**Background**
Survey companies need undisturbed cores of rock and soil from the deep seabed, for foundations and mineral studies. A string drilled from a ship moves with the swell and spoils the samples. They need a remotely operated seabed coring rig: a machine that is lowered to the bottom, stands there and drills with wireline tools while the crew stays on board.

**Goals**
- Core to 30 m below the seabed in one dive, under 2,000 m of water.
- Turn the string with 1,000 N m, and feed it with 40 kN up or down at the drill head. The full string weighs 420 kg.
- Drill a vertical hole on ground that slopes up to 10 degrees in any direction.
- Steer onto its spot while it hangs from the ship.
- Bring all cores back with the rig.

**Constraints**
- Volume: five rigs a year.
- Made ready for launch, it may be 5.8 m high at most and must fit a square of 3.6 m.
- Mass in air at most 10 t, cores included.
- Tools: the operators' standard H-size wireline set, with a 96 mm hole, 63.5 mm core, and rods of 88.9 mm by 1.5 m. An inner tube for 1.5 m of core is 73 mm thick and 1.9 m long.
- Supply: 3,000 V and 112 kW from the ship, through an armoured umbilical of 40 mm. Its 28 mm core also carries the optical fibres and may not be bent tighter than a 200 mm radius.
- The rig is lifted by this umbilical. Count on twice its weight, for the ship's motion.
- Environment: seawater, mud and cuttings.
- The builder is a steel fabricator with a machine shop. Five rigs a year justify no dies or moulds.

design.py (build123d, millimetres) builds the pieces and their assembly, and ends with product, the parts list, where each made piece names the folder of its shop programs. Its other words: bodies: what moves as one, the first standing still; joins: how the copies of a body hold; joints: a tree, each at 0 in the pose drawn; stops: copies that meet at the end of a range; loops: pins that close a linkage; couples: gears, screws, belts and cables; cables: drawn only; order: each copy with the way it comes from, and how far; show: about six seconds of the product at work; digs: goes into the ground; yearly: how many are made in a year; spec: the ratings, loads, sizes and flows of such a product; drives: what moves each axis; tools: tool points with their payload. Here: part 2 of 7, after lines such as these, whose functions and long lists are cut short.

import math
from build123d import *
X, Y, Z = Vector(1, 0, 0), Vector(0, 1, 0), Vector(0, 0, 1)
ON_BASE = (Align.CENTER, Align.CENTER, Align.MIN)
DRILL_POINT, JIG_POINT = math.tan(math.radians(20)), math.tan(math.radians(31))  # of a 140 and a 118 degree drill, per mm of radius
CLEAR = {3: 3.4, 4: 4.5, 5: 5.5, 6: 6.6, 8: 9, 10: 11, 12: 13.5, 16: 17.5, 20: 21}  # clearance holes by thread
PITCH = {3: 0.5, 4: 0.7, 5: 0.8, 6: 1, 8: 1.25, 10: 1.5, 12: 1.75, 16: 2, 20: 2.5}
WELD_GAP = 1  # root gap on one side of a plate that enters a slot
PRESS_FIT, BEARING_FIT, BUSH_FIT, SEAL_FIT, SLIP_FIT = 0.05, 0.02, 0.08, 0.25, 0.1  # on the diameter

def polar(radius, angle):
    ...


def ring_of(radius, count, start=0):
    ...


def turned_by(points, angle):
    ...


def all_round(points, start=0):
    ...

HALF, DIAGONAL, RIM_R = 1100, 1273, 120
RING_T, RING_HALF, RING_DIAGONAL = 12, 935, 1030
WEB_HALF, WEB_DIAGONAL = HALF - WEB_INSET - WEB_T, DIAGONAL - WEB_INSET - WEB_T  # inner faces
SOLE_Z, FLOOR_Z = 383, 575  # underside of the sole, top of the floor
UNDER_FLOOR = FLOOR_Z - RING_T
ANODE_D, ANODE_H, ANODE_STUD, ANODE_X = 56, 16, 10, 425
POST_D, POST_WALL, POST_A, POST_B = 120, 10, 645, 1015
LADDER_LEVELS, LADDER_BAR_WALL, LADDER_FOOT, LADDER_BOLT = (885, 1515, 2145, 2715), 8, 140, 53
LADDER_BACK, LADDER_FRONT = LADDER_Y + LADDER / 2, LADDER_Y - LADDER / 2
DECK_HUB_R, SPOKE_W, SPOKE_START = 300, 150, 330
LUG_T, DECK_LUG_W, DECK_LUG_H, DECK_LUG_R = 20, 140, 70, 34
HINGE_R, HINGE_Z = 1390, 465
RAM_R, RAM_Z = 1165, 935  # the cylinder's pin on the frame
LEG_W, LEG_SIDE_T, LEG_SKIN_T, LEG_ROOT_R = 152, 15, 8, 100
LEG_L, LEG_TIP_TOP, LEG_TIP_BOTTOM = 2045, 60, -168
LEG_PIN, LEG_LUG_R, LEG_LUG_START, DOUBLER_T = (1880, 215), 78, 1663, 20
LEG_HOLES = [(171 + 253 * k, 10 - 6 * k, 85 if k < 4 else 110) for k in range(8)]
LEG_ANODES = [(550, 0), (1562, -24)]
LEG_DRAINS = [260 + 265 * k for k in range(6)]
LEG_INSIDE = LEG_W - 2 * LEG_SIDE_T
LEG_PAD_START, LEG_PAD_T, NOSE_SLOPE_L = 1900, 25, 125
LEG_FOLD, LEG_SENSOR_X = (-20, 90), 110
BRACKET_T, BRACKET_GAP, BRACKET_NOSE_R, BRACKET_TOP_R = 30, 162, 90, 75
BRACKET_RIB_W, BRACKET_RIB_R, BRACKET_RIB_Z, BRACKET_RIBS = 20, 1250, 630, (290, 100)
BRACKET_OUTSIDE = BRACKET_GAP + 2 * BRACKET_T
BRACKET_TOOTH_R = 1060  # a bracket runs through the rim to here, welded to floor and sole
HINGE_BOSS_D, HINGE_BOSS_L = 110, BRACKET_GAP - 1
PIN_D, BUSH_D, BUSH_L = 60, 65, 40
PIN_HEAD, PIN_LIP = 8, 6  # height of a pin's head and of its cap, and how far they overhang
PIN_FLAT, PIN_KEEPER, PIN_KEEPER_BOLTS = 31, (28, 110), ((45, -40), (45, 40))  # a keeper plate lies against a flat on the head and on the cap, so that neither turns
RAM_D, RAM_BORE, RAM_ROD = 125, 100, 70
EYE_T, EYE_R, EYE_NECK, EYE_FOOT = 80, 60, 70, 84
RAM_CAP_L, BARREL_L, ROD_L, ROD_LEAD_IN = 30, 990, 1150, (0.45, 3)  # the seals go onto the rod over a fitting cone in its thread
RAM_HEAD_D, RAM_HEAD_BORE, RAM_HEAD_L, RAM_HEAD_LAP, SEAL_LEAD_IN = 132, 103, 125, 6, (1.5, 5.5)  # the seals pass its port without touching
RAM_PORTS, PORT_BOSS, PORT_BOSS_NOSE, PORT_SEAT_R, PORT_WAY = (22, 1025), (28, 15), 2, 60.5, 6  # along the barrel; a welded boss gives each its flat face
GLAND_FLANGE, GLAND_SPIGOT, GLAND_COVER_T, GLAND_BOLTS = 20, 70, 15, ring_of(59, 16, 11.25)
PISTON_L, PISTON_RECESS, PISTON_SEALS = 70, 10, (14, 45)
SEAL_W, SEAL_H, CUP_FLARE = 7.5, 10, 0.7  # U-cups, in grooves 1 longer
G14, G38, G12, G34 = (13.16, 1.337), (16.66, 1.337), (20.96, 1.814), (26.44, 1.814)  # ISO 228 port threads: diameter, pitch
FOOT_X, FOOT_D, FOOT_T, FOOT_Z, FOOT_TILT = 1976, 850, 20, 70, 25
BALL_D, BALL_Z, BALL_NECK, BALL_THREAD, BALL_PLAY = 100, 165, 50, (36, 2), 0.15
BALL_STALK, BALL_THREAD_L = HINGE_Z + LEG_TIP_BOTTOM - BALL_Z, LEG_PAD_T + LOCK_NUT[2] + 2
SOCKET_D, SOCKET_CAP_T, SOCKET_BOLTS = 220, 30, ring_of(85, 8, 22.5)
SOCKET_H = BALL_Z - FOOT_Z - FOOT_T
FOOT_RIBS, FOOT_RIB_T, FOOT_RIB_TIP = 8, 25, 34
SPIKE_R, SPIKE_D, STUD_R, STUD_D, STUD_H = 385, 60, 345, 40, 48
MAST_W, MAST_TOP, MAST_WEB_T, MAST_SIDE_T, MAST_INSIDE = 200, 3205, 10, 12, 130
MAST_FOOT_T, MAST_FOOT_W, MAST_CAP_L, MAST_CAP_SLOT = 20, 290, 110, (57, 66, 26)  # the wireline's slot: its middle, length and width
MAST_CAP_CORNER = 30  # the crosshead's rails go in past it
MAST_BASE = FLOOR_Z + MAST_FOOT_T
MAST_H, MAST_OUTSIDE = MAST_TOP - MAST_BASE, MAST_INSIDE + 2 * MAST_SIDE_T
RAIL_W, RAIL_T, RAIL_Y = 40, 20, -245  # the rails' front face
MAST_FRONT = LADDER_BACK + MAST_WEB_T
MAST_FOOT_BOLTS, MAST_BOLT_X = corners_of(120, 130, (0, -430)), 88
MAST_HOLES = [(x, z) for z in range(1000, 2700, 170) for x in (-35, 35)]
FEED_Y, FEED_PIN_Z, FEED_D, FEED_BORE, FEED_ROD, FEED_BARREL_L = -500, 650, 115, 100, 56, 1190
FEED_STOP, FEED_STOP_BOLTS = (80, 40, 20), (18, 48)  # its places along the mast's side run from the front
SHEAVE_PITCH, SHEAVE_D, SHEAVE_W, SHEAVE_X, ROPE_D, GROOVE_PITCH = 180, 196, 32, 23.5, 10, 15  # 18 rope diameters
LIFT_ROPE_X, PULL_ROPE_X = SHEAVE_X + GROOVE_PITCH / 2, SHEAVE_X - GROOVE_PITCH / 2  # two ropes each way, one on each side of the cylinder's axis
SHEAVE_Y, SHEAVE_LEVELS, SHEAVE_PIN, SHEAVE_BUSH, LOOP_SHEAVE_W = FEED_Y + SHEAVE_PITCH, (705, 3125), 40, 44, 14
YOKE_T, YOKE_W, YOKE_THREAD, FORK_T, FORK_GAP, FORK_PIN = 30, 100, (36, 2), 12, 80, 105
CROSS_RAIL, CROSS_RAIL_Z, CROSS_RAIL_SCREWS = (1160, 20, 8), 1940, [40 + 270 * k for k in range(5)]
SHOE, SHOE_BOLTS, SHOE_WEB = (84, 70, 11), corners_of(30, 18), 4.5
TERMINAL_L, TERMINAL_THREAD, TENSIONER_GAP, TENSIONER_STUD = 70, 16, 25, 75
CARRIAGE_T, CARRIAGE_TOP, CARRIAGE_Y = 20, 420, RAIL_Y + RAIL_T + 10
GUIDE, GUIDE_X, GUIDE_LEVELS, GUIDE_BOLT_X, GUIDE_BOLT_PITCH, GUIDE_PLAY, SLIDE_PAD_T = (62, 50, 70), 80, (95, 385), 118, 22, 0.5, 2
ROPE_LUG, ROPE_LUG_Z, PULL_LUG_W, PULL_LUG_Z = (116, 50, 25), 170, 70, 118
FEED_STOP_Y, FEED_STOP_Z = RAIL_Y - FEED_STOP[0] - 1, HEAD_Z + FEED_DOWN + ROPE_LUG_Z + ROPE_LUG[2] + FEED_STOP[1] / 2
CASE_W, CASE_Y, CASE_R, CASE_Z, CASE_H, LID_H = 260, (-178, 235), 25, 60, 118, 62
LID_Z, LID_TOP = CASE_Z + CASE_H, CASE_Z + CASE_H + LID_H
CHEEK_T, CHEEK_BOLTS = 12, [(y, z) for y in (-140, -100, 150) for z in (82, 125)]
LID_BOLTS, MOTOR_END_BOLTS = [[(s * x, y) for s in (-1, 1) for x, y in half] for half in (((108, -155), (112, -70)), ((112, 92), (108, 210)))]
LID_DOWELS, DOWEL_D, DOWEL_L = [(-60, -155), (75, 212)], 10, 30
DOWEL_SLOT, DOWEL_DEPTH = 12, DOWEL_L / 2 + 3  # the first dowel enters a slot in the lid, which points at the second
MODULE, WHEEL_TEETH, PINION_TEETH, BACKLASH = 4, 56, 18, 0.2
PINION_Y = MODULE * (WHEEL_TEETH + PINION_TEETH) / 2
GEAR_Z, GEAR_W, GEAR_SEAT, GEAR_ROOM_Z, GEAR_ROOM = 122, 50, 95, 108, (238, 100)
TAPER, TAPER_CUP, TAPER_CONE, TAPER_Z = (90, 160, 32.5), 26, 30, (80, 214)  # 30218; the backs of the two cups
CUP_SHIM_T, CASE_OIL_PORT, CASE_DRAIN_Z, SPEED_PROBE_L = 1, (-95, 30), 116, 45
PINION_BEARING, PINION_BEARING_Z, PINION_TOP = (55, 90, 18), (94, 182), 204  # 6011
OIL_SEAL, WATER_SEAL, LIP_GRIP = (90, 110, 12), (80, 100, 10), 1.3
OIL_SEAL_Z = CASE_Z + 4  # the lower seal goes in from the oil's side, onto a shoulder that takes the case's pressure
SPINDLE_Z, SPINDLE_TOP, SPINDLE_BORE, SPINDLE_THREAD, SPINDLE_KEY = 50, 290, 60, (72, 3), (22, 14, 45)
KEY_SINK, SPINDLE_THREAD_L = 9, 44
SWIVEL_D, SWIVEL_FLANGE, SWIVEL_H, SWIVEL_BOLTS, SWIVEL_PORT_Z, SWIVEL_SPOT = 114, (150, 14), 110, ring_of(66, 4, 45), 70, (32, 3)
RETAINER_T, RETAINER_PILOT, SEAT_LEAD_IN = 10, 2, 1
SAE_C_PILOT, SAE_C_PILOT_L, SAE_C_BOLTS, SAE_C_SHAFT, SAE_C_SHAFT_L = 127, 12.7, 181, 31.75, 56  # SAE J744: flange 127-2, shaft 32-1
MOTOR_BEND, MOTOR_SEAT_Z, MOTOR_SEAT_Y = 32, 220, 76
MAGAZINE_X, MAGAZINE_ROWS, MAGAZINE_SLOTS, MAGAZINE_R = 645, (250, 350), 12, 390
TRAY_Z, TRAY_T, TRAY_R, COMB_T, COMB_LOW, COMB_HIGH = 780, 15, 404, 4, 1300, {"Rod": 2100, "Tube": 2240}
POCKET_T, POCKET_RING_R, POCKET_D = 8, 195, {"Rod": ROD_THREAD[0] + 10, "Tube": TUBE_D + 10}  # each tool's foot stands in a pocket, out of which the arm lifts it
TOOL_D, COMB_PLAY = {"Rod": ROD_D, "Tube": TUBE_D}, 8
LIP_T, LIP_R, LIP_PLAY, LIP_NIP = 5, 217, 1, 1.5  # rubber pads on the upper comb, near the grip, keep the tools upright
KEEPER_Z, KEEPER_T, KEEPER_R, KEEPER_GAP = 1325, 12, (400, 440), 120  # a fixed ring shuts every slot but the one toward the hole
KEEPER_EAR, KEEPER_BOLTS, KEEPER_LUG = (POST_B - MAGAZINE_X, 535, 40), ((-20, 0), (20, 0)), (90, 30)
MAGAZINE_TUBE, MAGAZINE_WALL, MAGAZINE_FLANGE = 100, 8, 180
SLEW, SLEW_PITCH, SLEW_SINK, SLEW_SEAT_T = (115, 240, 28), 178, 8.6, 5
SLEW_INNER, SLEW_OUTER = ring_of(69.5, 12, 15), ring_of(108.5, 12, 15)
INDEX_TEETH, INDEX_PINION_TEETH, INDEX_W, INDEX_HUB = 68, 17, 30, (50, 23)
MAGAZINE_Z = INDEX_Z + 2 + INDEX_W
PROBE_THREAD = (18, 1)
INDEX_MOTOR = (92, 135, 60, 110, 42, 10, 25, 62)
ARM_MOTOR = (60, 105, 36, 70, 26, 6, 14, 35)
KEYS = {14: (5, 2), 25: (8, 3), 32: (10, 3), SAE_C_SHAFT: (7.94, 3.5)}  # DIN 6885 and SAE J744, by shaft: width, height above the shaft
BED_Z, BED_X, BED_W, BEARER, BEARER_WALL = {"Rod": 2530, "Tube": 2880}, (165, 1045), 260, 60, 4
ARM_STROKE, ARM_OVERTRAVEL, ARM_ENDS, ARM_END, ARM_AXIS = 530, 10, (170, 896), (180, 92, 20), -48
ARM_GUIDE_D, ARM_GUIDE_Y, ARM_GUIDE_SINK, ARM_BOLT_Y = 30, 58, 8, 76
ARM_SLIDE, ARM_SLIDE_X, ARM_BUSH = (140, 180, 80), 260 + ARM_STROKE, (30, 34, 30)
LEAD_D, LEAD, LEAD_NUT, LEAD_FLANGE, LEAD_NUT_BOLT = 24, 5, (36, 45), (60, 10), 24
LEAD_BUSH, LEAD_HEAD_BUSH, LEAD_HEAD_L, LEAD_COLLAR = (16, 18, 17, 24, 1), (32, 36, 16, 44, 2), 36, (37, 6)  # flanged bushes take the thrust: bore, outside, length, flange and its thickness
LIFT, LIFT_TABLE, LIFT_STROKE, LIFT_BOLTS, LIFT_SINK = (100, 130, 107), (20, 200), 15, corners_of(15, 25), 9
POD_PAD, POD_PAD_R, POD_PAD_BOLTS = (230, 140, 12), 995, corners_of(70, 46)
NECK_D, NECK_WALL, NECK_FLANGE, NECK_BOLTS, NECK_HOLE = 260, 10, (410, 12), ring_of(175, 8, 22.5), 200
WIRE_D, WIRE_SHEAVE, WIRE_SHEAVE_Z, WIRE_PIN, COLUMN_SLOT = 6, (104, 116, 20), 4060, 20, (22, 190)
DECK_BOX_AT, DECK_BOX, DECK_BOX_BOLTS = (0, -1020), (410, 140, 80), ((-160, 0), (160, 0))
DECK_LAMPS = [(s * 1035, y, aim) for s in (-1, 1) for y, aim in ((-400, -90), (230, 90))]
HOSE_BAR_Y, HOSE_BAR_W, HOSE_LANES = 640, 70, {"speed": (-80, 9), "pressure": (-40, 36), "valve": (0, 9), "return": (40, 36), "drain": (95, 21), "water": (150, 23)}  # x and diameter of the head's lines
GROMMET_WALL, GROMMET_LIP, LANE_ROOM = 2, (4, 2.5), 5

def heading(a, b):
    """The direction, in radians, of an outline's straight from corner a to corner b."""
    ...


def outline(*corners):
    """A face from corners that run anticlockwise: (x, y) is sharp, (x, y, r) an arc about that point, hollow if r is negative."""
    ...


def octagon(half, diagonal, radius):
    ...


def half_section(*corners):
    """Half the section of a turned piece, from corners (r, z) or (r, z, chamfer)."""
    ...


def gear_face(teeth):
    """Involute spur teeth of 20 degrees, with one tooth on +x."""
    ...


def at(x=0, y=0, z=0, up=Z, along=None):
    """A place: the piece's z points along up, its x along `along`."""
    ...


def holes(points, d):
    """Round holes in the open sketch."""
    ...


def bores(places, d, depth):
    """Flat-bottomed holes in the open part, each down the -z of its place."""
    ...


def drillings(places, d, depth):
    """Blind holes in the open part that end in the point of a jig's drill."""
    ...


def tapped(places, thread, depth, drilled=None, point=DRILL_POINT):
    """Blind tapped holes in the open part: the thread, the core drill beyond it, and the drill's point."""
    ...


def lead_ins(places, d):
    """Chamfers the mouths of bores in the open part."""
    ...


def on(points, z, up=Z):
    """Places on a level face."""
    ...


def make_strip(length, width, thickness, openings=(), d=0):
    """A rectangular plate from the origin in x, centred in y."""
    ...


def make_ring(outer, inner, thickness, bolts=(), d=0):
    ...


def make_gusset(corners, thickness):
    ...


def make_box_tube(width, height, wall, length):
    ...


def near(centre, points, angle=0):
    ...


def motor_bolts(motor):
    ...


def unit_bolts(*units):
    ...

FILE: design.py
ARM_BOLTS = [(x + ARM_END[2] / 2, s * ARM_BOLT_Y) for x in ARM_ENDS for s in (-1, 1)]


def make_arm_bed():
    with BuildPart() as bed:
        with BuildSketch():
            with Locations((BED_X[0], 0)):
                Rectangle(BED_X[1] - BED_X[0], BED_W, align=(Align.MIN, Align.CENTER))
            holes(ARM_BOLTS, CLEAR[10])
            with Locations(((ARM_ENDS[0] + ARM_ENDS[1]) / 2 + 50, 0)):
                SlotOverall(440, 110, mode=Mode.SUBTRACT)
        extrude(amount=RING_T)
    return bed.part


def make_side_bearer():
    return make_box_tube(BEARER, BEARER, BEARER_WALL, 2 * POST_A - POST_D)


def make_inner_bearer():
    return make_box_tube(BEARER, BEARER, BEARER_WALL, BED_W / 2 - LADDER_BACK)


def make_deck_top():
    with BuildPart() as deck:
        with BuildSketch():
            add(octagon(HALF, DIAGONAL, RIM_R))
            add(octagon(RING_HALF, DIAGONAL - HALF + RING_HALF, RIM_R), mode=Mode.SUBTRACT)
            for angle, reach in ((45, WEB_DIAGONAL), (135, WEB_DIAGONAL), (0, WEB_HALF)):
                Rectangle(2 * reach, SPOKE_W, rotation=angle)
            Circle(DECK_HUB_R)
            with Locations((0, HOSE_BAR_Y)):
                Rectangle(2 * HOSE_BAR_Y, HOSE_BAR_W)  # the head's lines hang from this bar
            for x, d in HOSE_LANES.values():
                holes([(x, HOSE_BAR_Y)], d + LANE_ROOM)
            Circle(NECK_HOLE / 2, mode=Mode.SUBTRACT)
            holes(NECK_BOLTS + all_round(near((POD_PAD_R, 0), POD_PAD_BOLTS), 45), 12)
            holes(near(DECK_BOX_AT, DECK_BOX_BOLTS), 10)
            holes(unit_bolts(*DECK_LAMPS), 8)
        extrude(amount=RING_T)
    return deck.part


def make_deck_lug():
    with BuildPart() as lug:
        with BuildSketch():
            add(outline((-DECK_LUG_W / 2, 0), (DECK_LUG_W / 2, 0), (0, DECK_LUG_H, DECK_LUG_R)))
            holes([(0, DECK_LUG_H)], 28)
        extrude(amount=LUG_T)
    return lug.part


# Legs

def make_leg_bracket():
    """Drawn about the leg's hinge; it stands on the floor, and its tooth enters under it and stands on the sole."""
    rim, tooth, top = DIAGONAL + 1 - HINGE_R, BRACKET_TOOTH_R - HINGE_R, (RAM_R - HINGE_R, RAM_Z - HINGE_Z)
    floor, under, sole = FLOOR_Z - HINGE_Z, UNDER_FLOOR - WELD_GAP - HINGE_Z, SOLE_Z + RING_T - HINGE_Z
    with BuildPart() as bracket:
        with BuildSketch():
            add(outline((top[0] - BRACKET_TOP_R, floor), (rim, floor), (rim, under), (tooth, under), (tooth, sole), (rim, sole), (rim, -BRACKET_NOSE_R), (0, 0, BRACKET_NOSE_R), (*top, BRACKET_TOP_R)))
            holes([(0, 0), top], PIN_D)
            holes([(top[0], top[1] - 190)], 70)
            holes([(-95, -35), (-95, 50)], 22)
            holes(turned_by(PIN_KEEPER_BOLTS, 180), 10)
        extrude(amount=BRACKET_T)
    return bracket.part


def make_bracket_rib():
    return make_strip(BRACKET_RIBS[0], BRACKET_RIB_W, RING_T)


def make_bracket_ledge():
    return make_strip(BRACKET_RIBS[1], BRACKET_RIB_W, RING_T)


LEG_ROOT, LEG_LUG, LEG_HEEL, LEG_BROW = (0, 0, LEG_ROOT_R), (*LEG_PIN, LEG_LUG_R), (LEG_PAD_START, LEG_TIP_BOTTOM), (LEG_L, LEG_TIP_TOP)


def make_leg_side():
    with BuildPart() as side:
        with BuildSketch():
            add(outline(LEG_ROOT, LEG_HEEL, (LEG_L, LEG_TIP_BOTTOM), LEG_BROW, LEG_LUG, (LEG_LUG_START, LEG_ROOT_R)))
            for x, y, d in LEG_HOLES:
                holes([(x, y)], d)
            holes([(0, 0)], HINGE_BOSS_D + SLIP_FIT)
            holes([LEG_PIN], PIN_D)
            holes(LEG_ANODES, ANODE_STUD)
            holes(near(LEG_PIN, PIN_KEEPER_BOLTS, -90), 10)
        extrude(amount=LEG_SIDE_T)
    return side.part


def make_leg_doubler():
    with BuildPart() as doubler:
        with BuildSketch():
            add(outline((LEG_LUG_START + 25, LEG_ROOT_R + 10), (LEG_PIN[0] + 70, LEG_ROOT_R + 10), LEG_LUG))
            holes([LEG_PIN], PIN_D)
        extrude(amount=DOUBLER_T)
    return doubler.part


def make_leg_top():
    return make_strip(LEG_LUG_START, LEG_INSIDE, LEG_SKIN_T, [(x, 0) for x in LEG_DRAINS], 14)


def make_leg_bottom():
    return make_strip(LEG_PAD_START, LEG_INSIDE, LEG_SKIN_T, unit_bolts((LEG_SENSOR_X, 0, 0)), CLEAR[8])


def make_leg_nose():
    return make_strip(LEG_TIP_TOP - LEG_TIP_BOTTOM - 5, LEG_INSIDE, LEG_SKIN_T)


def make_leg_brow():
    return make_strip(NOSE_SLOPE_L, LEG_INSIDE, LEG_SKIN_T, [(NOSE_SLOPE_L / 2, 0)], 40)


def make_leg_pad():
    return make_strip(LEG_L - LEG_SKIN_T - LEG_PAD_START, LEG_INSIDE, LEG_PAD_T, [(FOOT_X - LEG_PAD_START, 0)], BALL_THREAD[0])


def make_hinge_boss():
    r, seat, land, length = HINGE_BOSS_D / 2, BUSH_D / 2, PIN_D / 2 + 1, HINGE_BOSS_L
    with BuildPart() as boss:
        revolve(half_section((seat, 0, 1), (r, 0, 1), (r, length, 1), (seat, length, 1), (seat, length - BUSH_L), (land, length - BUSH_L), (land, BUSH_L), (seat, BUSH_L)), Axis.Z)
    return boss.part


PIN_BOLT = {60: (16, 35), 50: (16, 35), 40: (12, 30), 20: (8, 20)}  # by the pin's diameter


def keeper_flat():
    """Cuts the flat on the open pin's head, or on the open cap."""
    with Locations((PIN_FLAT, 0, 0)):
        Box(PIN_LIP, PIN_D, PIN_HEAD, align=(Align.MIN, Align.CENTER, Align.MIN), mode=Mode.SUBTRACT)


def make_pin(d, grip, flat=False):
    """A headed pin; a cap and a bolt draw it tight across its fork."""
    r, head, (bolt, length) = (d - SLIP_FIT) / 2, d / 2 + PIN_LIP, PIN_BOLT[d]
    with BuildPart() as pin:
        revolve(half_section((0, -grip), (r, -grip, 1.5), (r, 0), (head, 0), (head, PIN_HEAD, 1.5), (0, PIN_HEAD)), Axis.Z)
        tapped([at(0, 0, -grip, -Z)], bolt, length - PIN_HEAD + 2 * PITCH[bolt])
        if flat:
            keeper_flat()
    return pin.part


def make_pin_cap(d):
    return make_ring(d + 2 * PIN_LIP, CLEAR[PIN_BOLT[d][0]], PIN_HEAD)


def make_bracket_pin():
    return make_pin(PIN_D, BRACKET_OUTSIDE, True)


def make_leg_pin():
    return make_pin(PIN_D, LEG_W, True)


def make_large_pin_cap():
    with BuildPart() as cap:
        add(make_pin_cap(PIN_D))
        keeper_flat()
    return cap.part


def make_pin_keeper():
    """About the pin that it holds."""
    with BuildPart() as keeper:
        with BuildSketch():
            with Locations((PIN_FLAT + PIN_KEEPER[0] / 2 + 0.3, 0)):
                RectangleRounded(*PIN_KEEPER, 8)
            holes(PIN_KEEPER_BOLTS, CLEAR[10])
        extrude(amount=PIN_HEAD)
    return keeper.part


def make_sleeve(outer, inner, length):
    with BuildPart() as sleeve:
        revolve(half_section((inner / 2, 0, 0.5), (outer / 2, 0, 1), (outer / 2, length, 1), (inner / 2, length, 0.5)), Axis.Z)
    return sleeve.part


RAM_SPACER_L = (BRACKET_GAP - EYE_T) / 2 - 0.5


def make_cylinder_spacer():
    return make_sleeve(2 * EYE_R, PIN_D + 0.5, RAM_SPACER_L)


def make_cylinder_eye():
    with BuildPart() as eye:
        with BuildSketch():
            add(outline((0, 0, EYE_R), (EYE_NECK, -EYE_FOOT / 2), (EYE_NECK, EYE_FOOT / 2)))
            Circle(BUSH_D / 2, mode=Mode.SUBTRACT)
        extrude(amount=EYE_T)
    return eye.part


def make_cylinder_cap():
    r, spigot = RAM_D / 2, RAM_BORE / 2 - 0.1
    with BuildPart() as cap:
        revolve(half_section((0, 0), (r, 0, 4), (r, RAM_CAP_L, 3), (spigot, RAM_CAP_L), (spigot, RAM_CAP_L + 6, 1), (0, RAM_CAP_L + 6)), Axis.Z)
    return cap.part


def port_seat(z):
    """In the open barrel or head: the countersunk seat of a port boss, and the oil's way through the wall."""
    drillings([at(RAM_D, 0, z, X)], PORT_BOSS[0], RAM_D - PORT_SEAT_R)
    bores([at(RAM_D, 0, z, X)], PORT_WAY, RAM_D)


def make_cylinder_barrel():
    with BuildPart() as barrel:
        with BuildSketch():
            Circle(RAM_D / 2)
            Circle(RAM_BORE / 2, mode=Mode.SUBTRACT)
        extrude(amount=BARREL_L)
        port_seat(RAM_PORTS[0])
    return barrel.part


def make_cylinder_head(finished=True):
    """Welded to the barrel's end; cones of 15 degrees lead the seals into its mouth and on into the barrel."""
    r, bore, socket, (flare, cone) = RAM_HEAD_D / 2, RAM_HEAD_BORE / 2, (RAM_D + SLIP_FIT) / 2, SEAL_LEAD_IN
    with BuildPart() as head:
        revolve(half_section((socket, -RAM_HEAD_LAP), (r, -RAM_HEAD_LAP, 1), (r, RAM_HEAD_L, 0.5), (bore + flare, RAM_HEAD_L), (bore, RAM_HEAD_L - cone), (bore, 2 * cone), (RAM_BORE / 2, cone), (RAM_BORE / 2, 0), (socket, 0)), Axis.Z)
        tapped(on(GLAND_BOLTS, RAM_HEAD_L), 8, 23)
        if finished:
            port_seat(RAM_PORTS[1] - BARREL_L)
    return head.part


def make_port_boss():
    r, bore = PORT_BOSS[0] / 2 - SLIP_FIT, G38[0] / 2
    rim, low = -SLIP_FIT * JIG_POINT, -PORT_BOSS_NOSE
    with BuildPart() as boss:
        revolve(half_section((bore, low), (PORT_BOSS[0] / 2 + low / JIG_POINT, low), (r, rim), (r, PORT_BOSS[1]), (bore, PORT_BOSS[1])), Axis.Z)
    return boss.part


def make_cylinder_rod():
    with BuildPart() as rod:
        revolve(half_section((0, 0), (RAM_ROD / 2 - ROD_LEAD_IN[0], 0), (RAM_ROD / 2, ROD_LEAD_IN[1]), (RAM_ROD / 2, ROD_L), (0, ROD_L)), Axis.Z)
        tapped([at(up=-Z)], 20, 37)
    return rod.part


def groove(r, depth, start, width):
    """The four corners of a groove in the outside of a half section."""
    return (r, start), (r - depth, start), (r - depth, start + width), (r, start + width)


def run_out(thread, end, length):
    """The corners of a half section from the floor of a threaded socket down to the end of its thread."""
    core = (thread[0] - thread[1]) / 2
    return (core, end + length), (core, end), (thread[0] / 2, end)


def make_piston():
    r, recess = RAM_BORE / 2 - 0.1, RAM_ROD / 2 + 0.05
    grooves = [corner for z in PISTON_SEALS for corner in groove(r, SEAL_W - 0.1, z, SEAL_H + 1)]
    with BuildPart() as piston:
        revolve(half_section((CLEAR[20] / 2, 22), (16, 22), (16, 0), (r, 0, 2), *grooves, (r, PISTON_L, 2), (recess, PISTON_L, 1), (recess, PISTON_L - PISTON_RECESS), (CLEAR[20] / 2, PISTON_L - PISTON_RECESS)), Axis.Z)
    return piston.part


GLAND_RING_Z, CORD, CORD_GROOVE = -20, 5, (4, 7)  # O-rings: cord, and the groove's depth and width


def make_gland():
    bore, spigot, seal = (RAM_ROD + SLIP_FIT) / 2, (RAM_HEAD_BORE - SLIP_FIT) / 2, RAM_ROD / 2 + SEAL_W
    with BuildPart() as gland:
        revolve(half_section((bore, -GLAND_SPIGOT, 1), (spigot, -GLAND_SPIGOT, 2), *groove(spigot, CORD_GROOVE[0] - 0.05, GLAND_RING_Z - CORD_GROOVE[1] / 2, CORD_GROOVE[1]), (spigot, 0), (RAM_HEAD_D / 2, 0), (RAM_HEAD_D / 2, GLAND_FLANGE),
                             (seal, GLAND_FLANGE, 1), (seal, GLAND_FLANGE - SEAL_H - 1), (bore, GLAND_FLANGE - SEAL_H - 1)), Axis.Z)
        bores(on(GLAND_BOLTS, GLAND_FLANGE), CLEAR[8], GLAND_FLANGE)
    return gland.part


WIPER = (RAM_ROD, 80, 7)


def make_gland_cover():
    bore = RAM_ROD / 2 + 0.2
    with BuildPart() as cover:
        revolve(half_section((bore, 0), (RAM_HEAD_D / 2, 0), (RAM_HEAD_D / 2, GLAND_COVER_T, 0.5), (WIPER[1] / 2, GLAND_COVER_T, 0.5), (WIPER[1] / 2, GLAND_COVER_T - WIPER[2]), (bore, GLAND_COVER_T - WIPER[2])), Axis.Z)
        bores(on(GLAND_BOLTS, GLAND_COVER_T), CLEAR[8], GLAND_COVER_T)
    return cover.part


def make_foot_disc():
    return make_ring(FOOT_D, 30, FOOT_T, ring_of(270, FOOT_RIBS, 180 / FOOT_RIBS), 20)


def make_foot_rib():
    start, end = SOCKET_D / 2, FOOT_D / 2
    return make_gusset(((start, 0), (end, 0), (end - 14, FOOT_RIB_TIP - 14, 14), (start + 110, 50), (start, SOCKET_H - 4)), FOOT_RIB_T)


def make_spike(d, height):
    with BuildPart() as spike:
        revolve(half_section((0, 0), (d / 2, 0), (d / 2, 0.2 * height), (0.36 * d, 0.65 * height), (0.12 * d, height), (0, height)), Axis.Z)
    return spike.part


def make_foot_spike():
    return make_spike(SPIKE_D, FOOT_Z)


def make_foot_stud():
    return make_spike(STUD_D, STUD_H)


def make_foot_socket():
    """Drawn about the ball's centre, as are the cap and the stud."""
    with BuildPart() as socket:
        revolve(half_section((12.5, -SOCKET_H), (SOCKET_D / 2, -SOCKET_H), (SOCKET_D / 2, 0, 1), (12.5, 0)), Axis.Z)
        Sphere(BALL_D / 2 + BALL_PLAY, mode=Mode.SUBTRACT)
        tapped(on(SOCKET_BOLTS, 0), 12, 24)
    return socket.part


def make_socket_cap():
    with BuildPart() as cap:
        revolve(half_section((42.5, 0), (SOCKET_D / 2, 0), (SOCKET_D / 2, SOCKET_CAP_T, 6), (42.5, SOCKET_CAP_T)), Axis.Z)
        Sphere(BALL_D / 2 + BALL_PLAY, mode=Mode.SUBTRACT)
        bores(on(SOCKET_BOLTS, SOCKET_CAP_T), CLEAR[12], SOCKET_CAP_T)
    return cap.part


def make_ball_stud():
    thread, tip = BALL_THREAD[0] / 2, BALL_STALK + BALL_THREAD_L
    with BuildPart() as stud:
        Sphere(BALL_D / 2)
        split(bisect_by=Plane.XY.offset(2 - BALL_D / 2))
        revolve(half_section((0, 0), (BALL_NECK / 2, 0), (BALL_NECK / 2, BALL_STALK), *groove(thread, 1.5, BALL_STALK, 4)[1:], (thread, tip, 1.5), (0, tip)), Axis.Z)
        bores([at(BALL_NECK / 2, 0, BALL_STALK - 25, X)], 12, BALL_NECK)  # for a tommy bar
    return stud.part


# Mast and feed

def make_mast_web():
    with BuildPart() as web:
        with BuildSketch():
            Rectangle(MAST_W, MAST_H, align=(Align.CENTER, Align.MIN))
            holes([(x, z - MAST_BASE) for x, z in MAST_HOLES], 22)
            holes([(s * MAST_BOLT_X, z - MAST_BASE) for s in (-1, 1) for z in LADDER_LEVELS], CLEAR[8])
        extrude(amount=MAST_WEB_T)
    return web.part


MAST_WINDOWS = [(FEED_Y + 25, z) for z in (780, 1130, 1440, 1790)] + [(FEED_Y + 110, z) for z in (2100, 2450, 2800)]  # the first and the fourth serve the cylinder's ports


def make_mast_side():
    with BuildPart() as side:
        with BuildSketch():
            Rectangle(RAIL_Y - MAST_FRONT, MAST_H, align=(Align.MIN, Align.MIN))
            holes([(FEED_Y - MAST_FRONT, FEED_PIN_Z - MAST_BASE), *[(SHEAVE_Y - MAST_FRONT, z - MAST_BASE) for z in SHEAVE_LEVELS]], SHEAVE_PIN)
            holes([(y - MAST_FRONT, z - MAST_BASE) for y, z in MAST_WINDOWS], 120)
            holes([(FEED_STOP_Y + y - MAST_FRONT, FEED_STOP_Z - MAST_BASE) for y in FEED_STOP_BOLTS], CLEAR[12])
            holes([(FEED_Y - MAST_FRONT, CROSS_RAIL_Z + z - MAST_BASE) for z in CROSS_RAIL_SCREWS], CLEAR[6])
        extrude(amount=MAST_SIDE_T)
    return side.part


def make_feed_stop():
    return make_strip(*FEED_STOP, [(y, 0) for y in FEED_STOP_BOLTS], 12)


def make_crosshead_rail():
    return make_strip(*CROSS_RAIL, [(z, 0) for z in CROSS_RAIL_SCREWS], 6)


def make_mast_rail():
    return make_strip(MAST_H, RAIL_W, RAIL_T)


ANCHOR_Y = FEED_Y - SHEAVE_PITCH / 2  # where the ropes are made fast to the mast


def make_mast_foot():
    with BuildPart() as foot:
        with BuildSketch():
            with Locations((0, LADDER_BACK)):
                RectangleRounded(MAST_FOOT_W, RAIL_Y + RAIL_T - LADDER_BACK, 15, align=(Align.CENTER, Align.MIN))
            holes(MAST_FOOT_BOLTS, CLEAR[12])
            holes([(s * PULL_ROPE_X, ANCHOR_Y) for s in (-1, 1)], TERMINAL_THREAD)
        extrude(amount=MAST_FOOT_T)
    return foot.part


def make_mast_cap():
    with BuildPart() as cap:
        with BuildSketch():
            plate = Rectangle(MAST_CAP_L, MAST_OUTSIDE, align=(Align.MIN, Align.CENTER))
            chamfer(plate.vertices().group_by(Axis.X)[-1], MAST_CAP_CORNER)
            holes([(ANCHOR_Y - LADDER_BACK, s * LIFT_ROPE_X) for s in (-1, 1)], CLEAR[TERMINAL_THREAD])
            with Locations((MAST_CAP_SLOT[0], 0)):
                SlotOverall(*MAST_CAP_SLOT[1:], mode=Mode.SUBTRACT)
        extrude(amount=MAST_FOOT_T)
    return cap.part


def make_pulley(pitch, d, width, rope, bore, grooves=(0,)):
    with BuildPart() as pulley:
        revolve(half_section((bore / 2, 0, 0.5), (d / 2, 0, 1), (d / 2, width, 1), (bore / 2, width, 0.5)), Axis.Z)
        with BuildSketch(Plane.XZ), Locations(*[(pitch / 2 + d / 4, width / 2 + z) for z in grooves]):
            SlotCenterToCenter(d / 2, rope + 1)
        revolve(axis=Axis.Z, mode=Mode.SUBTRACT)
    return pulley.part


def make_feed_sheave():
    return make_pulley(SHEAVE_PITCH, SHEAVE_D, SHEAVE_W, ROPE_D, SHEAVE_BUSH, (-GROOVE_PITCH / 2, GROOVE_PITCH / 2))


def make_loop_sheave():
    return make_pulley(SHEAVE_PITCH, SHEAVE_D, LOOP_SHEAVE_W, WIRE_D, SHEAVE_PIN)


def make_mast_pin():
    return make_pin(SHEAVE_PIN, MAST_OUTSIDE)


FORK_W = FORK_GAP + 2 * FORK_T


def make_crosshead_pin():
    """The two shoes keep it in its fork."""
    r, half = (SHEAVE_PIN - SLIP_FIT) / 2, FORK_W / 2 - 0.2
    with BuildPart() as pin:
        revolve(half_section((0, -half), (r, -half, 1.5), (r, half), (0, half)), Axis.Z)
    return pin.part


SHOE_GROOVE = CROSS_RAIL[1] + GUIDE_PLAY, SHOE[2] + FORK_W / 2 + CROSS_RAIL[2] + GUIDE_PLAY / 2 - MAST_INSIDE / 2


def make_crosshead_shoe():
    with BuildPart() as shoe:
        Box(*SHOE, align=ON_BASE)
        with Locations((0, 0, SHOE[2])):
            Box(SHOE_GROOVE[0], SHOE[1], 2 * SHOE_GROOVE[1], mode=Mode.SUBTRACT)
        bores(on(SHOE_BOLTS, SHOE[2]), CLEAR[6], SHOE[2])
        bores(on(SHOE_BOLTS, SHOE[2]), 11, SHOE[2] - SHOE_WEB)
    return shoe.part


def make_medium_pin_cap():
    return make_pin_cap(SHEAVE_PIN)


SHORT_SPACER, MIDDLE_SPACER = MAST_INSIDE / 2 - SHEAVE_X - SHEAVE_W / 2 - 0.3, 2 * SHEAVE_X - SHEAVE_W - 0.3


def make_short_spacer():
    return make_sleeve(56, SHEAVE_PIN + 0.4, SHORT_SPACER)


def make_middle_spacer():
    return make_sleeve(56, SHEAVE_PIN + 0.4, MIDDLE_SPACER)


def make_crosshead_yoke():
    return make_strip(FORK_W, YOKE_W, YOKE_T, [(FORK_W / 2, 0)], YOKE_THREAD[0])


def make_crosshead_cheek():
    with BuildPart() as cheek:
        with BuildSketch():
            add(outline((-YOKE_W / 2 + 5, 0), (YOKE_W / 2 - 5, 0), (0, FORK_PIN, YOKE_W / 2 - 5)))
            holes([(0, FORK_PIN)], SHEAVE_PIN)
            holes(near((0, FORK_PIN), SHOE_BOLTS), 6)
        extrude(amount=FORK_T)
    return cheek.part


# Drill head

GUIDE_BOLTS = [(s * GUIDE_BOLT_X, z + k * GUIDE_BOLT_PITCH) for s in (-1, 1) for z in GUIDE_LEVELS for k in (-1, 0, 1)]


def make_carriage_plate():
    with BuildPart() as plate:
        with BuildSketch():
            with Locations((0, CASE_Z)):
                Rectangle(CASE_W + 2 * CHEEK_T, CARRIAGE_TOP - CASE_Z, align=(Align.CENTER, Align.MIN))
            holes(GUIDE_BOLTS, CLEAR[12])
            holes([(0, 270)], 120)
        extrude(amount=CARRIAGE_T)
    return plate.part


def make_carriage_cheek():
    back = CARRIAGE_Y + CARRIAGE_T
    with BuildPart() as cheek:
        with BuildSketch():
            add(outline((back, CASE_Z), (160, CASE_Z + 25, 25), (160, 135, 25), (-20, 215), (back + 30, CARRIAGE_TOP), (back, CARRIAGE_TOP)))
            holes(CHEEK_BOLTS, CLEAR[16])
            holes([(-125, 235)], 70)
        extrude(amount=CHEEK_T)
    return cheek.part


def make_lug(width, spread):
    rope = CARRIAGE_Y - SHEAVE_Y - SHEAVE_PITCH / 2
    return make_strip(ROPE_LUG[1], width, ROPE_LUG[2], [(rope, -spread), (rope, spread)], TERMINAL_THREAD)


def make_rope_lug():
    return make_lug(ROPE_LUG[0], LIFT_ROPE_X)


def make_pull_lug():
    return make_lug(PULL_LUG_W, PULL_ROPE_X)


GUIDE_SLOT_Z, GUIDE_SLOT = CARRIAGE_Y - RAIL_Y - RAIL_T / 2, (MAST_W / 2 - GUIDE_X + GUIDE_PLAY / 2, RAIL_T + GUIDE_PLAY + 2 * SLIDE_PAD_T)


def make_guide_block():
    """x from its open side, z from the carriage plate."""
    with BuildPart() as block:
        Box(GUIDE[0], GUIDE[2], GUIDE[1], align=(Align.MIN, Align.CENTER, Align.MIN))
        with Locations((0, 0, GUIDE_SLOT_Z)):
            Box(GUIDE_SLOT[0], GUIDE[2], GUIDE_SLOT[1], align=(Align.MIN, Align.CENTER, Align.CENTER), mode=Mode.SUBTRACT)
        tapped(on([(GUIDE_BOLT_X - GUIDE_X, k * GUIDE_BOLT_PITCH) for k in (-1, 0, 1)], 0, -Z), 12, 29)
    return block.part


def case_face():
    with BuildSketch() as face, Locations((0, sum(CASE_Y) / 2)):
        RectangleRounded(CASE_W, CASE_Y[1] - CASE_Y[0], CASE_R)
    return face.sketch


CUP_RELIEF, PINION_RELIEF, SPINDLE_WAY = 146, 76, 94
CUP_SEAT, PINION_SEAT = TAPER[1] - 2 * BEARING_FIT, PINION_BEARING[1] + BEARING_FIT  # N7 for the cups; H7 for the ball bearings, which slide in
CASE_SEATS = [(at(0, 0, GEAR_ROOM_Z), CUP_SEAT), (at(0, PINION_Y, GEAR_ROOM_Z), PINION_SEAT), (at(0, 0, TAPER_Z[0] - 3), OIL_SEAL[1])]

LID_SEATS = [(at(0, 0, LID_Z, -Z), CUP_SEAT), (at(0, PINION_Y, LID_Z, -Z), PINION_SEAT), (at(0, 0, LID_TOP), OIL_SEAL[1]), (at(0, PINION_Y, MOTOR_SEAT_Z), SAE_C_PILOT)]


def make_gear_case(finished=True):
    spindle, pinion = [at(0, 0, LID_Z)], [at(0, PINION_Y, LID_Z)]
    with BuildPart() as case:
        extrude(Pos(0, 0, CASE_Z) * case_face(), CASE_H)
        for place, d, floor in ((spindle, GEAR_ROOM[0], GEAR_ROOM_Z), (spindle, CUP_SEAT, TAPER_Z[0]), (spindle, CUP_RELIEF, TAPER_Z[0] - 3), (spindle, OIL_SEAL[1], OIL_SEAL_Z), (spindle, SPINDLE_WAY, CASE_Z),
                                (pinion, GEAR_ROOM[1], GEAR_ROOM_Z), (pinion, PINION_SEAT, PINION_BEARING_Z[0]), (pinion, PINION_RELIEF, PINION_BEARING_Z[0] - 3)):
            bores(place, d, LID_Z - floor)
        tapped([at(0, CASE_Y[1], CASE_DRAIN_Z, Y)], G14, 14, CASE_Y[1] - PINION_Y - GEAR_ROOM[1] / 2 + 2)
        tapped(on(LID_BOLTS + MOTOR_END_BOLTS, LID_Z), 12, 22)
        bores(on(LID_DOWELS, LID_Z), DOWEL_D, DOWEL_DEPTH)
        tapped([at(s * CASE_W / 2, y, z, s * X) for s in (-1, 1) for y, z in CHEEK_BOLTS], 16, 27)
        bores([at(0, CASE_Y[1], GEAR_Z + GEAR_W / 2, Y)], PROBE_THREAD[0], CASE_Y[1] - PINION_Y)
        for place, d in CASE_SEATS * finished:
            lead_ins([place], d)
    return case.part


def dowel_slot():
    with BuildSketch() as slot, Locations(LID_DOWELS[0]):
        SlotOverall(DOWEL_SLOT, DOWEL_D, rotation=math.degrees(heading(*LID_DOWELS)))
    return slot.sketch


def make_gear_lid(finished=True):
    spindle, pinion = [at(0, 0, LID_Z, -Z)], [at(0, PINION_Y, LID_Z, -Z)]
    pinion_top = PINION_BEARING_Z[1] + PINION_BEARING[2] + 0.2
    with BuildPart() as lid:
        extrude(Pos(0, 0, LID_Z) * case_face(), LID_H)
        for place, d, roof in ((spindle, CUP_SEAT, TAPER_Z[1] + CUP_SHIM_T), (spindle, CUP_RELIEF, TAPER_Z[1] + 3), (spindle, SPINDLE_WAY, LID_TOP), (pinion, PINION_SEAT, pinion_top), (pinion, PINION_RELIEF, LID_TOP)):
            bores(place, d, roof - LID_Z)
        with Locations((0, MOTOR_SEAT_Y, MOTOR_SEAT_Z)):
            Box(CASE_W, CASE_Y[1], LID_H, align=(Align.CENTER, Align.MIN, Align.MIN), mode=Mode.SUBTRACT)
        bores([at(0, 0, LID_TOP)], OIL_SEAL[1], OIL_SEAL[2] + RETAINER_PILOT)
        bores([at(0, PINION_Y, MOTOR_SEAT_Z)], SAE_C_PILOT, SAE_C_PILOT_L + 0.8)
        bores(on(LID_BOLTS + MOTOR_END_BOLTS, LID_TOP), CLEAR[12], LID_H)
        extrude(Pos(0, 0, LID_Z) * dowel_slot(), DOWEL_DEPTH, mode=Mode.SUBTRACT)
        bores(on(LID_DOWELS[1:], LID_Z, -Z), DOWEL_D, DOWEL_DEPTH)
        tapped(on([(s * SAE_C_BOLTS / 2, PINION_Y) for s in (-1, 1)], MOTOR_SEAT_Z), 16, 29)
        tapped(on(SWIVEL_BOLTS, LID_TOP), 8, 14)
        tapped([at(*CASE_OIL_PORT, LID_TOP)], G14, 14, LID_H + 1)
        for place, d in LID_SEATS * finished:
            lead_ins([place], d)
    return lid.part


def make_bearing_shim():
    """Its thickness is chosen at assembly, to leave the taper bearings without end play."""
    return make_ring(TAPER[1] - 0.5, CUP_RELIEF, CUP_SHIM_T)


CONE_BACKS, GEAR_HUB = (TAPER_Z[0] + TAPER[2], TAPER_Z[1] - TAPER[2]), 108


def make_spindle():
    journal, seat, top, thread = (TAPER[0] + BEARING_FIT) / 2, (GEAR_SEAT + PRESS_FIT) / 2, WATER_SEAL[0] / 2, SPINDLE_THREAD[0] / 2
    with BuildPart() as spindle:
        revolve(half_section((thread, SPINDLE_Z, 1), (journal, SPINDLE_Z, 2), (journal, CONE_BACKS[0]), (GEAR_HUB / 2, CONE_BACKS[0]), (GEAR_HUB / 2, GEAR_Z), (seat, GEAR_Z), (seat, CONE_BACKS[1] - 1, 1), (journal, CONE_BACKS[1] - 1),
                             (journal, LID_TOP + 3, 2), (top, LID_TOP + 3), (top, SPINDLE_TOP, 2), (SPINDLE_BORE / 2, SPINDLE_TOP, 1), (SPINDLE_BORE / 2, SPINDLE_Z + 52), *run_out(SPINDLE_THREAD, SPINDLE_Z + SPINDLE_THREAD_L, 8)), Axis.Z)
        with BuildSketch(Plane.YZ.offset(GEAR_SEAT / 2 - KEY_SINK)), Locations((0, sum((GEAR_Z, CONE_BACKS[1])) / 2)):
            SlotOverall(SPINDLE_KEY[2], SPINDLE_KEY[0], rotation=90)
        extrude(amount=SPINDLE_KEY[1], mode=Mode.SUBTRACT)
    return spindle.part


def keyway(bore, width, height):
    """A bore with its keyway toward +x."""
    with BuildSketch() as way:
        Circle(bore / 2)
        Rectangle(bore / 2 + height, width, align=(Align.MIN, Align.CENTER))
    return way.sketch


def keyed_bore(d):
    return keyway(d, KEYS[d][0], KEYS[d][1] + 0.3)


def cut_teeth(teeth, start, width):
    """Hobs the open part, a blank of the teeth's outside diameter."""
    gaps = Face(Wire.make_circle(MODULE * (teeth / 2 + 2)), [gear_face(teeth).outer_wire()])
    extrude(Pos(0, 0, start) * gaps, width, Z, mode=Mode.SUBTRACT)


def tip_radius(teeth):
    return MODULE * (teeth / 2 + 1)


def make_spindle_gear(finished=True):
    hub = CONE_BACKS[1] - GEAR_Z
    with BuildPart() as gear:
        revolve(half_section((GEAR_SEAT / 2, 0, 1), (tip_radius(WHEEL_TEETH), 0), (tip_radius(WHEEL_TEETH), GEAR_W), (GEAR_HUB / 2 + 3, GEAR_W), (GEAR_HUB / 2 + 3, hub), (GEAR_SEAT / 2, hub, 1)), Axis.Z)
        if finished:
            cut_teeth(WHEEL_TEETH, 0, GEAR_W)
            extrude(keyway(GEAR_SEAT, SPINDLE_KEY[0], SPINDLE_KEY[1] - KEY_SINK + 0.4), hub, mode=Mode.SUBTRACT)
    return gear.part


PINION_FACE = (GEAR_Z - 2, GEAR_Z + GEAR_W + 2)


def make_drive_pinion(finished=True):
    bore, journal, step, tip = SAE_C_SHAFT / 2, (PINION_BEARING[0] + BEARING_FIT) / 2, 30.5, tip_radius(PINION_TEETH)
    low, high = PINION_BEARING_Z[0] + PINION_BEARING[2], PINION_BEARING_Z[1]
    with BuildPart() as pinion:
        revolve(half_section((bore, PINION_BEARING_Z[0], 1), (journal, PINION_BEARING_Z[0], 1), (journal, low), (step, low), (step, PINION_FACE[0]), (tip, PINION_FACE[0]), (tip, PINION_FACE[1]), (step, PINION_FACE[1]), (step, high), (journal, high),
                             (journal, PINION_TOP, 1), (bore, PINION_TOP, 1)), Axis.Z)
        if finished:
            cut_teeth(PINION_TEETH, PINION_FACE[0], GEAR_W + 4)
            extrude(keyed_bore(SAE_C_SHAFT), PINION_TOP, mode=Mode.SUBTRACT)
    return pinion.part


SWIVEL_SEALS, SWIVEL_PORT = (RETAINER_PILOT, RETAINER_PILOT + WATER_SEAL[2]), at(SWIVEL_D / 2 - SWIVEL_SPOT[1], 0, SWIVEL_PORT_Z, X)


def make_water_swivel():
    seat, room, depth = WATER_SEAL[1] / 2, WATER_SEAL[0] / 2 + 1, SWIVEL_SEALS[1] + WATER_SEAL[2]
    with BuildPart() as swivel:
        revolve(half_section((seat, 0, 1), (SWIVEL_FLANGE[0] / 2, 0), (SWIVEL_FLANGE[0] / 2, SWIVEL_FLANGE[1], 1), (SWIVEL_D / 2, SWIVEL_FLANGE[1]), (SWIVEL_D / 2, SWIVEL_H, 6), (0, SWIVEL_H),
                             (0, SWIVEL_H - 20), (room, SWIVEL_H - 20), (room, depth), (seat, depth)), Axis.Z)
        tapped([at(z=SWIVEL_H)], G14, 14, 21)
        bores(on(SWIVEL_BOLTS, SWIVEL_FLANGE[1]), CLEAR[8], SWIVEL_FLANGE[1])
        bores([at(SWIVEL_D / 2, 0, SWIVEL_PORT_Z, X)], G12[0], SWIVEL_D / 2)
        bores([SWIVEL_PORT * Pos(0, 0, SWIVEL_SPOT[1])], *SWIVEL_SPOT)  # the adaptor's seal needs a flat face
    return swivel.part


def make_seal_retainer():
    """It centres the swivel on the lid, and backs the water seals against the flushing pressure."""
    r, pilot, spigot, lip, room = SWIVEL_FLANGE[0] / 2, (OIL_SEAL[1] - SLIP_FIT) / 2, (WATER_SEAL[1] - SLIP_FIT) / 2, WATER_SEAL[0] / 2 + 1, SPINDLE_WAY / 2
    low, high, step = -RETAINER_PILOT, RETAINER_T + RETAINER_PILOT, RETAINER_T - RETAINER_PILOT
    with BuildPart() as retainer:
        revolve(half_section((room, low), (pilot, low, 0.5), (pilot, 0), (r, 0), (r, RETAINER_T), (spigot, RETAINER_T), (spigot, high, 0.5), (lip, high), (lip, step), (room, step)), Axis.Z)
        bores(on(SWIVEL_BOLTS, RETAINER_T), CLEAR[8], RETAINER_T)
        bores([at(-r, 0, step / 2, -X)], 4, r)  # a weep hole between the water and the oil
    return retainer.part


# Magazines

def make_slew_seat():
    return make_ring(SLEW[1], SLEW_PITCH + 14, SLEW_SEAT_T, SLEW_OUTER, CLEAR[8])


MAGNET = (10, 3)


def make_index_wheel(finished=True):
    pocket, pilot, boss, tip = (MAGNET[0] + SLIP_FIT) / 2, (SLEW[0] - SLIP_FIT) / 2, SLEW_PITCH / 2 - 7, tip_radius(INDEX_TEETH)
    with BuildPart() as wheel:
        revolve(half_section((0, MAGNET[1] - 5), (pocket, MAGNET[1] - 5), (pocket, -5), (pilot, -5, 1), (pilot, 0), (boss, 0), (boss, 2), (tip, 2), (tip, 2 + INDEX_W), (0, 2 + INDEX_W)), Axis.Z)
        if finished:
            cut_teeth(INDEX_TEETH, 2, INDEX_W)
            bores(on(SLEW_INNER, 2 + INDEX_W), CLEAR[8], 2 + INDEX_W)
    return wheel.part


def make_index_pinion(finished=True):
    bore, hub, tip = INDEX_MOTOR[6] / 2, INDEX_HUB[0] / 2, tip_radius(INDEX_PINION_TEETH)
    with BuildPart() as pinion:
        revolve(half_section((bore, -INDEX_HUB[1], 1), (hub, -INDEX_HUB[1], 1), (hub, 0), (tip, 0), (tip, INDEX_W + 4), (bore, INDEX_W + 4, 1)), Axis.Z)
        if finished:
            cut_teeth(INDEX_PINION_TEETH, 0, INDEX_W + 4)
            extrude(keyed_bore(INDEX_MOTOR[6]), 2 * INDEX_W, both=True, mode=Mode.SUBTRACT)
            bores([at(hub, 0, -INDEX_HUB[1] / 2, X)], 8, hub)
    return pinion.part


def make_magazine_flange():
    return make_ring(MAGAZINE_FLANGE, MAGAZINE_TUBE - 40, RING_T, SLEW_INNER, CLEAR[8])


def make_magazine_tube(kind):
    return make_ring(MAGAZINE_TUBE, MAGAZINE_TUBE - 2 * MAGAZINE_WALL, COMB_HIGH[kind] + 12 - MAGAZINE_Z - RING_T)


def make_rod_magazine_tube():
    return make_magazine_tube("Rod")


def make_tube_magazine_tube():
    return make_magazine_tube("Tube")


TOOL_PLACES, TRAY_HOLES = [p for row in MAGAZINE_ROWS for p in ring_of(row, MAGAZINE_SLOTS)], (ring_of(320, MAGAZINE_SLOTS, 180 / MAGAZINE_SLOTS), 56)


def magazine_disc(radius=MAGAZINE_R):
    with BuildSketch() as disc:
        Circle(radius)
        Circle((MAGAZINE_TUBE + SLIP_FIT) / 2, mode=Mode.SUBTRACT)
        holes(SLEW_INNER, 18)  # for the key to the flange's screws
        holes(ring_of(145, 6), 80)
    return disc.sketch


def make_magazine_tray():
    with BuildPart() as tray:
        with BuildSketch():
            add(magazine_disc(TRAY_R))
            holes(TOOL_PLACES, 40)  # drains
            holes(*TRAY_HOLES)
        extrude(amount=TRAY_T)
    return tray.part


def make_pocket_ring(kind):
    with BuildPart() as ring:
        with BuildSketch():
            Circle(TRAY_R)
            Circle(POCKET_RING_R, mode=Mode.SUBTRACT)
            holes(TOOL_PLACES, POCKET_D[kind])
            holes(*TRAY_HOLES)
        extrude(amount=POCKET_T)
    return ring.part


def make_rod_pocket_ring():
    return make_pocket_ring("Rod")


def make_tube_pocket_ring():
    return make_pocket_ring("Tube")


KEEPER_SCREWS = [p for s in (-1, 1) for p in near((KEEPER_EAR[0], s * KEEPER_EAR[1]), KEEPER_BOLTS)]


def make_keeper_ring():
    x, y, r = KEEPER_EAR
    root = polar(sum(KEEPER_R) / 2 - 20, 60)
    with BuildPart() as ring:
        with BuildSketch():
            Circle(KEEPER_R[1])
            for side in (-1, 1):
                add(outline((x, side * y, r), (root[0], side * root[1], 70)))
            Circle(KEEPER_R[0], mode=Mode.SUBTRACT)
            Rectangle(2 * KEEPER_R[1], KEEPER_GAP, align=(Align.MAX, Align.CENTER), mode=Mode.SUBTRACT)
            holes(KEEPER_SCREWS, CLEAR[12])
        extrude(amount=KEEPER_T)
    return ring.part


def make_keeper_lug():
    """About its bolts; the post stands toward +y."""
    reach = POST_A - KEEPER_EAR[1]
    with BuildPart() as lug:
        with BuildSketch():
            with Locations((0, -KEEPER_LUG[1])):
                Rectangle(KEEPER_LUG[0], reach + KEEPER_LUG[1] - POST_D / 3, align=(Align.CENTER, Align.MIN))
            holes([(0, reach)], POST_D)
            holes(KEEPER_BOLTS, 12)
        extrude(amount=RING_T)
    return lug.part


def tool_slot(pocket, way):
    """Two pockets on a way that runs out along +x."""
    with BuildSketch() as slot:
        with Locations(*[(row, 0) for row in MAGAZINE_ROWS]):
            Circle(pocket / 2)
        with Locations((MAGAZINE_ROWS[0], 0)):
            Rectangle(MAGAZINE_R, way, align=(Align.MIN, Align.CENTER))
    return slot.sketch


def make_comb(kind):
    width = TOOL_D[kind] + COMB_PLAY
    with BuildPart() as comb:
        with BuildSketch():
            add(magazine_disc())
            with PolarLocations(MAGAZINE_ROWS[0] + MAGAZINE_R / 2, MAGAZINE_SLOTS):
                SlotCenterToCenter(MAGAZINE_R, width, mode=Mode.SUBTRACT)
        extrude(amount=COMB_T)
    return comb.part


def make_rod_comb():
    return make_comb("Rod")


def make_tube_comb():
    return make_comb("Tube")


def make_lip(kind):
    """It lies on a tooth of the comb and overhangs the slots on both sides."""
    half, slot = 180 / MAGAZINE_SLOTS, tool_slot(TOOL_D[kind] + LIP_PLAY, TOOL_D[kind] - LIP_NIP)
    inner = LIP_R / polar(1, half)[0]
    with BuildPart() as lip:
        with BuildSketch():
            add(outline(polar(inner, half), polar(inner, -half), polar(2 * inner, -half), polar(2 * inner, half)))
            Circle(MAGAZINE_R, mode=Mode.INTERSECT)
            with Locations(Rot(0, 0, -half), Rot(0, 0, half)):
                add(slot, mode=Mode.SUBTRACT)
        extrude(amount=LIP_T)
    return lip.part


def make_rod_lip():
    return make_lip("Rod")


def make_tube_lip():
    return make_lip("Tube")


# Tool arms

ARM_GUIDES = [(-ARM_GUIDE_Y, 0), (ARM_GUIDE_Y, 0)]


def make_arm_end(bore, bolts=()):
    """About the lead screw; z = 0 is its outer face."""
    with BuildPart() as end:
        with BuildSketch():
            with Locations((0, -ARM_AXIS)):
                Rectangle(ARM_END[0], ARM_END[1], align=(Align.CENTER, Align.MAX))
            Circle(bore / 2, mode=Mode.SUBTRACT)
            holes(ARM_GUIDES, CLEAR[10])
            if bolts:
                holes(bolts, ARM_MOTOR[5])
        extrude(amount=ARM_END[2])
        bores(on(ARM_GUIDES, ARM_END[2]), ARM_GUIDE_D + SLIP_FIT, ARM_GUIDE_SINK)
        tapped([at(s * ARM_BOLT_Y, -ARM_AXIS, ARM_END[2] / 2, Y) for s in (-1, 1)], 10, 21)
    return end.part


def make_arm_inner_end():
    return make_arm_end(LEAD_BUSH[1])


def make_arm_motor_end():
    return make_arm_end(LEAD_HEAD_BUSH[1], motor_bolts(ARM_MOTOR))


ARM_GUIDE_L = ARM_ENDS[1] - ARM_ENDS[0] - ARM_END[2] + 2 * ARM_GUIDE_SINK


def make_arm_guide():
    with BuildPart() as guide:
        Cylinder(ARM_GUIDE_D / 2, ARM_GUIDE_L, align=ON_BASE)
        tapped([at(up=-Z), at(0, 0, ARM_GUIDE_L)], 10, 21)
    return guide.part


LEAD_NUT_BOLTS = [(0, -LEAD_NUT_BOLT), (0, LEAD_NUT_BOLT)]


def make_arm_slide():
    """About the lead screw, which runs along z; y is up."""
    half = ARM_SLIDE[0] / 2
    with BuildPart() as slide:
        with BuildSketch():
            Rectangle(*ARM_SLIDE[1:])
            holes(ARM_GUIDES, ARM_BUSH[1])
            Circle(LEAD_D / 2 + 1, mode=Mode.SUBTRACT)
        extrude(amount=half, both=True)
        bores([at(0, 0, half)], LEAD_NUT[0] + 0.2, LEAD_NUT[1] + 1)
        tapped(on(LEAD_NUT_BOLTS, half), 6, 12)
        tapped([at(y, -ARM_SLIDE[2] / 2, x, -Y) for x, y in LIFT_BOLTS], 8, 15)
    return slide.part
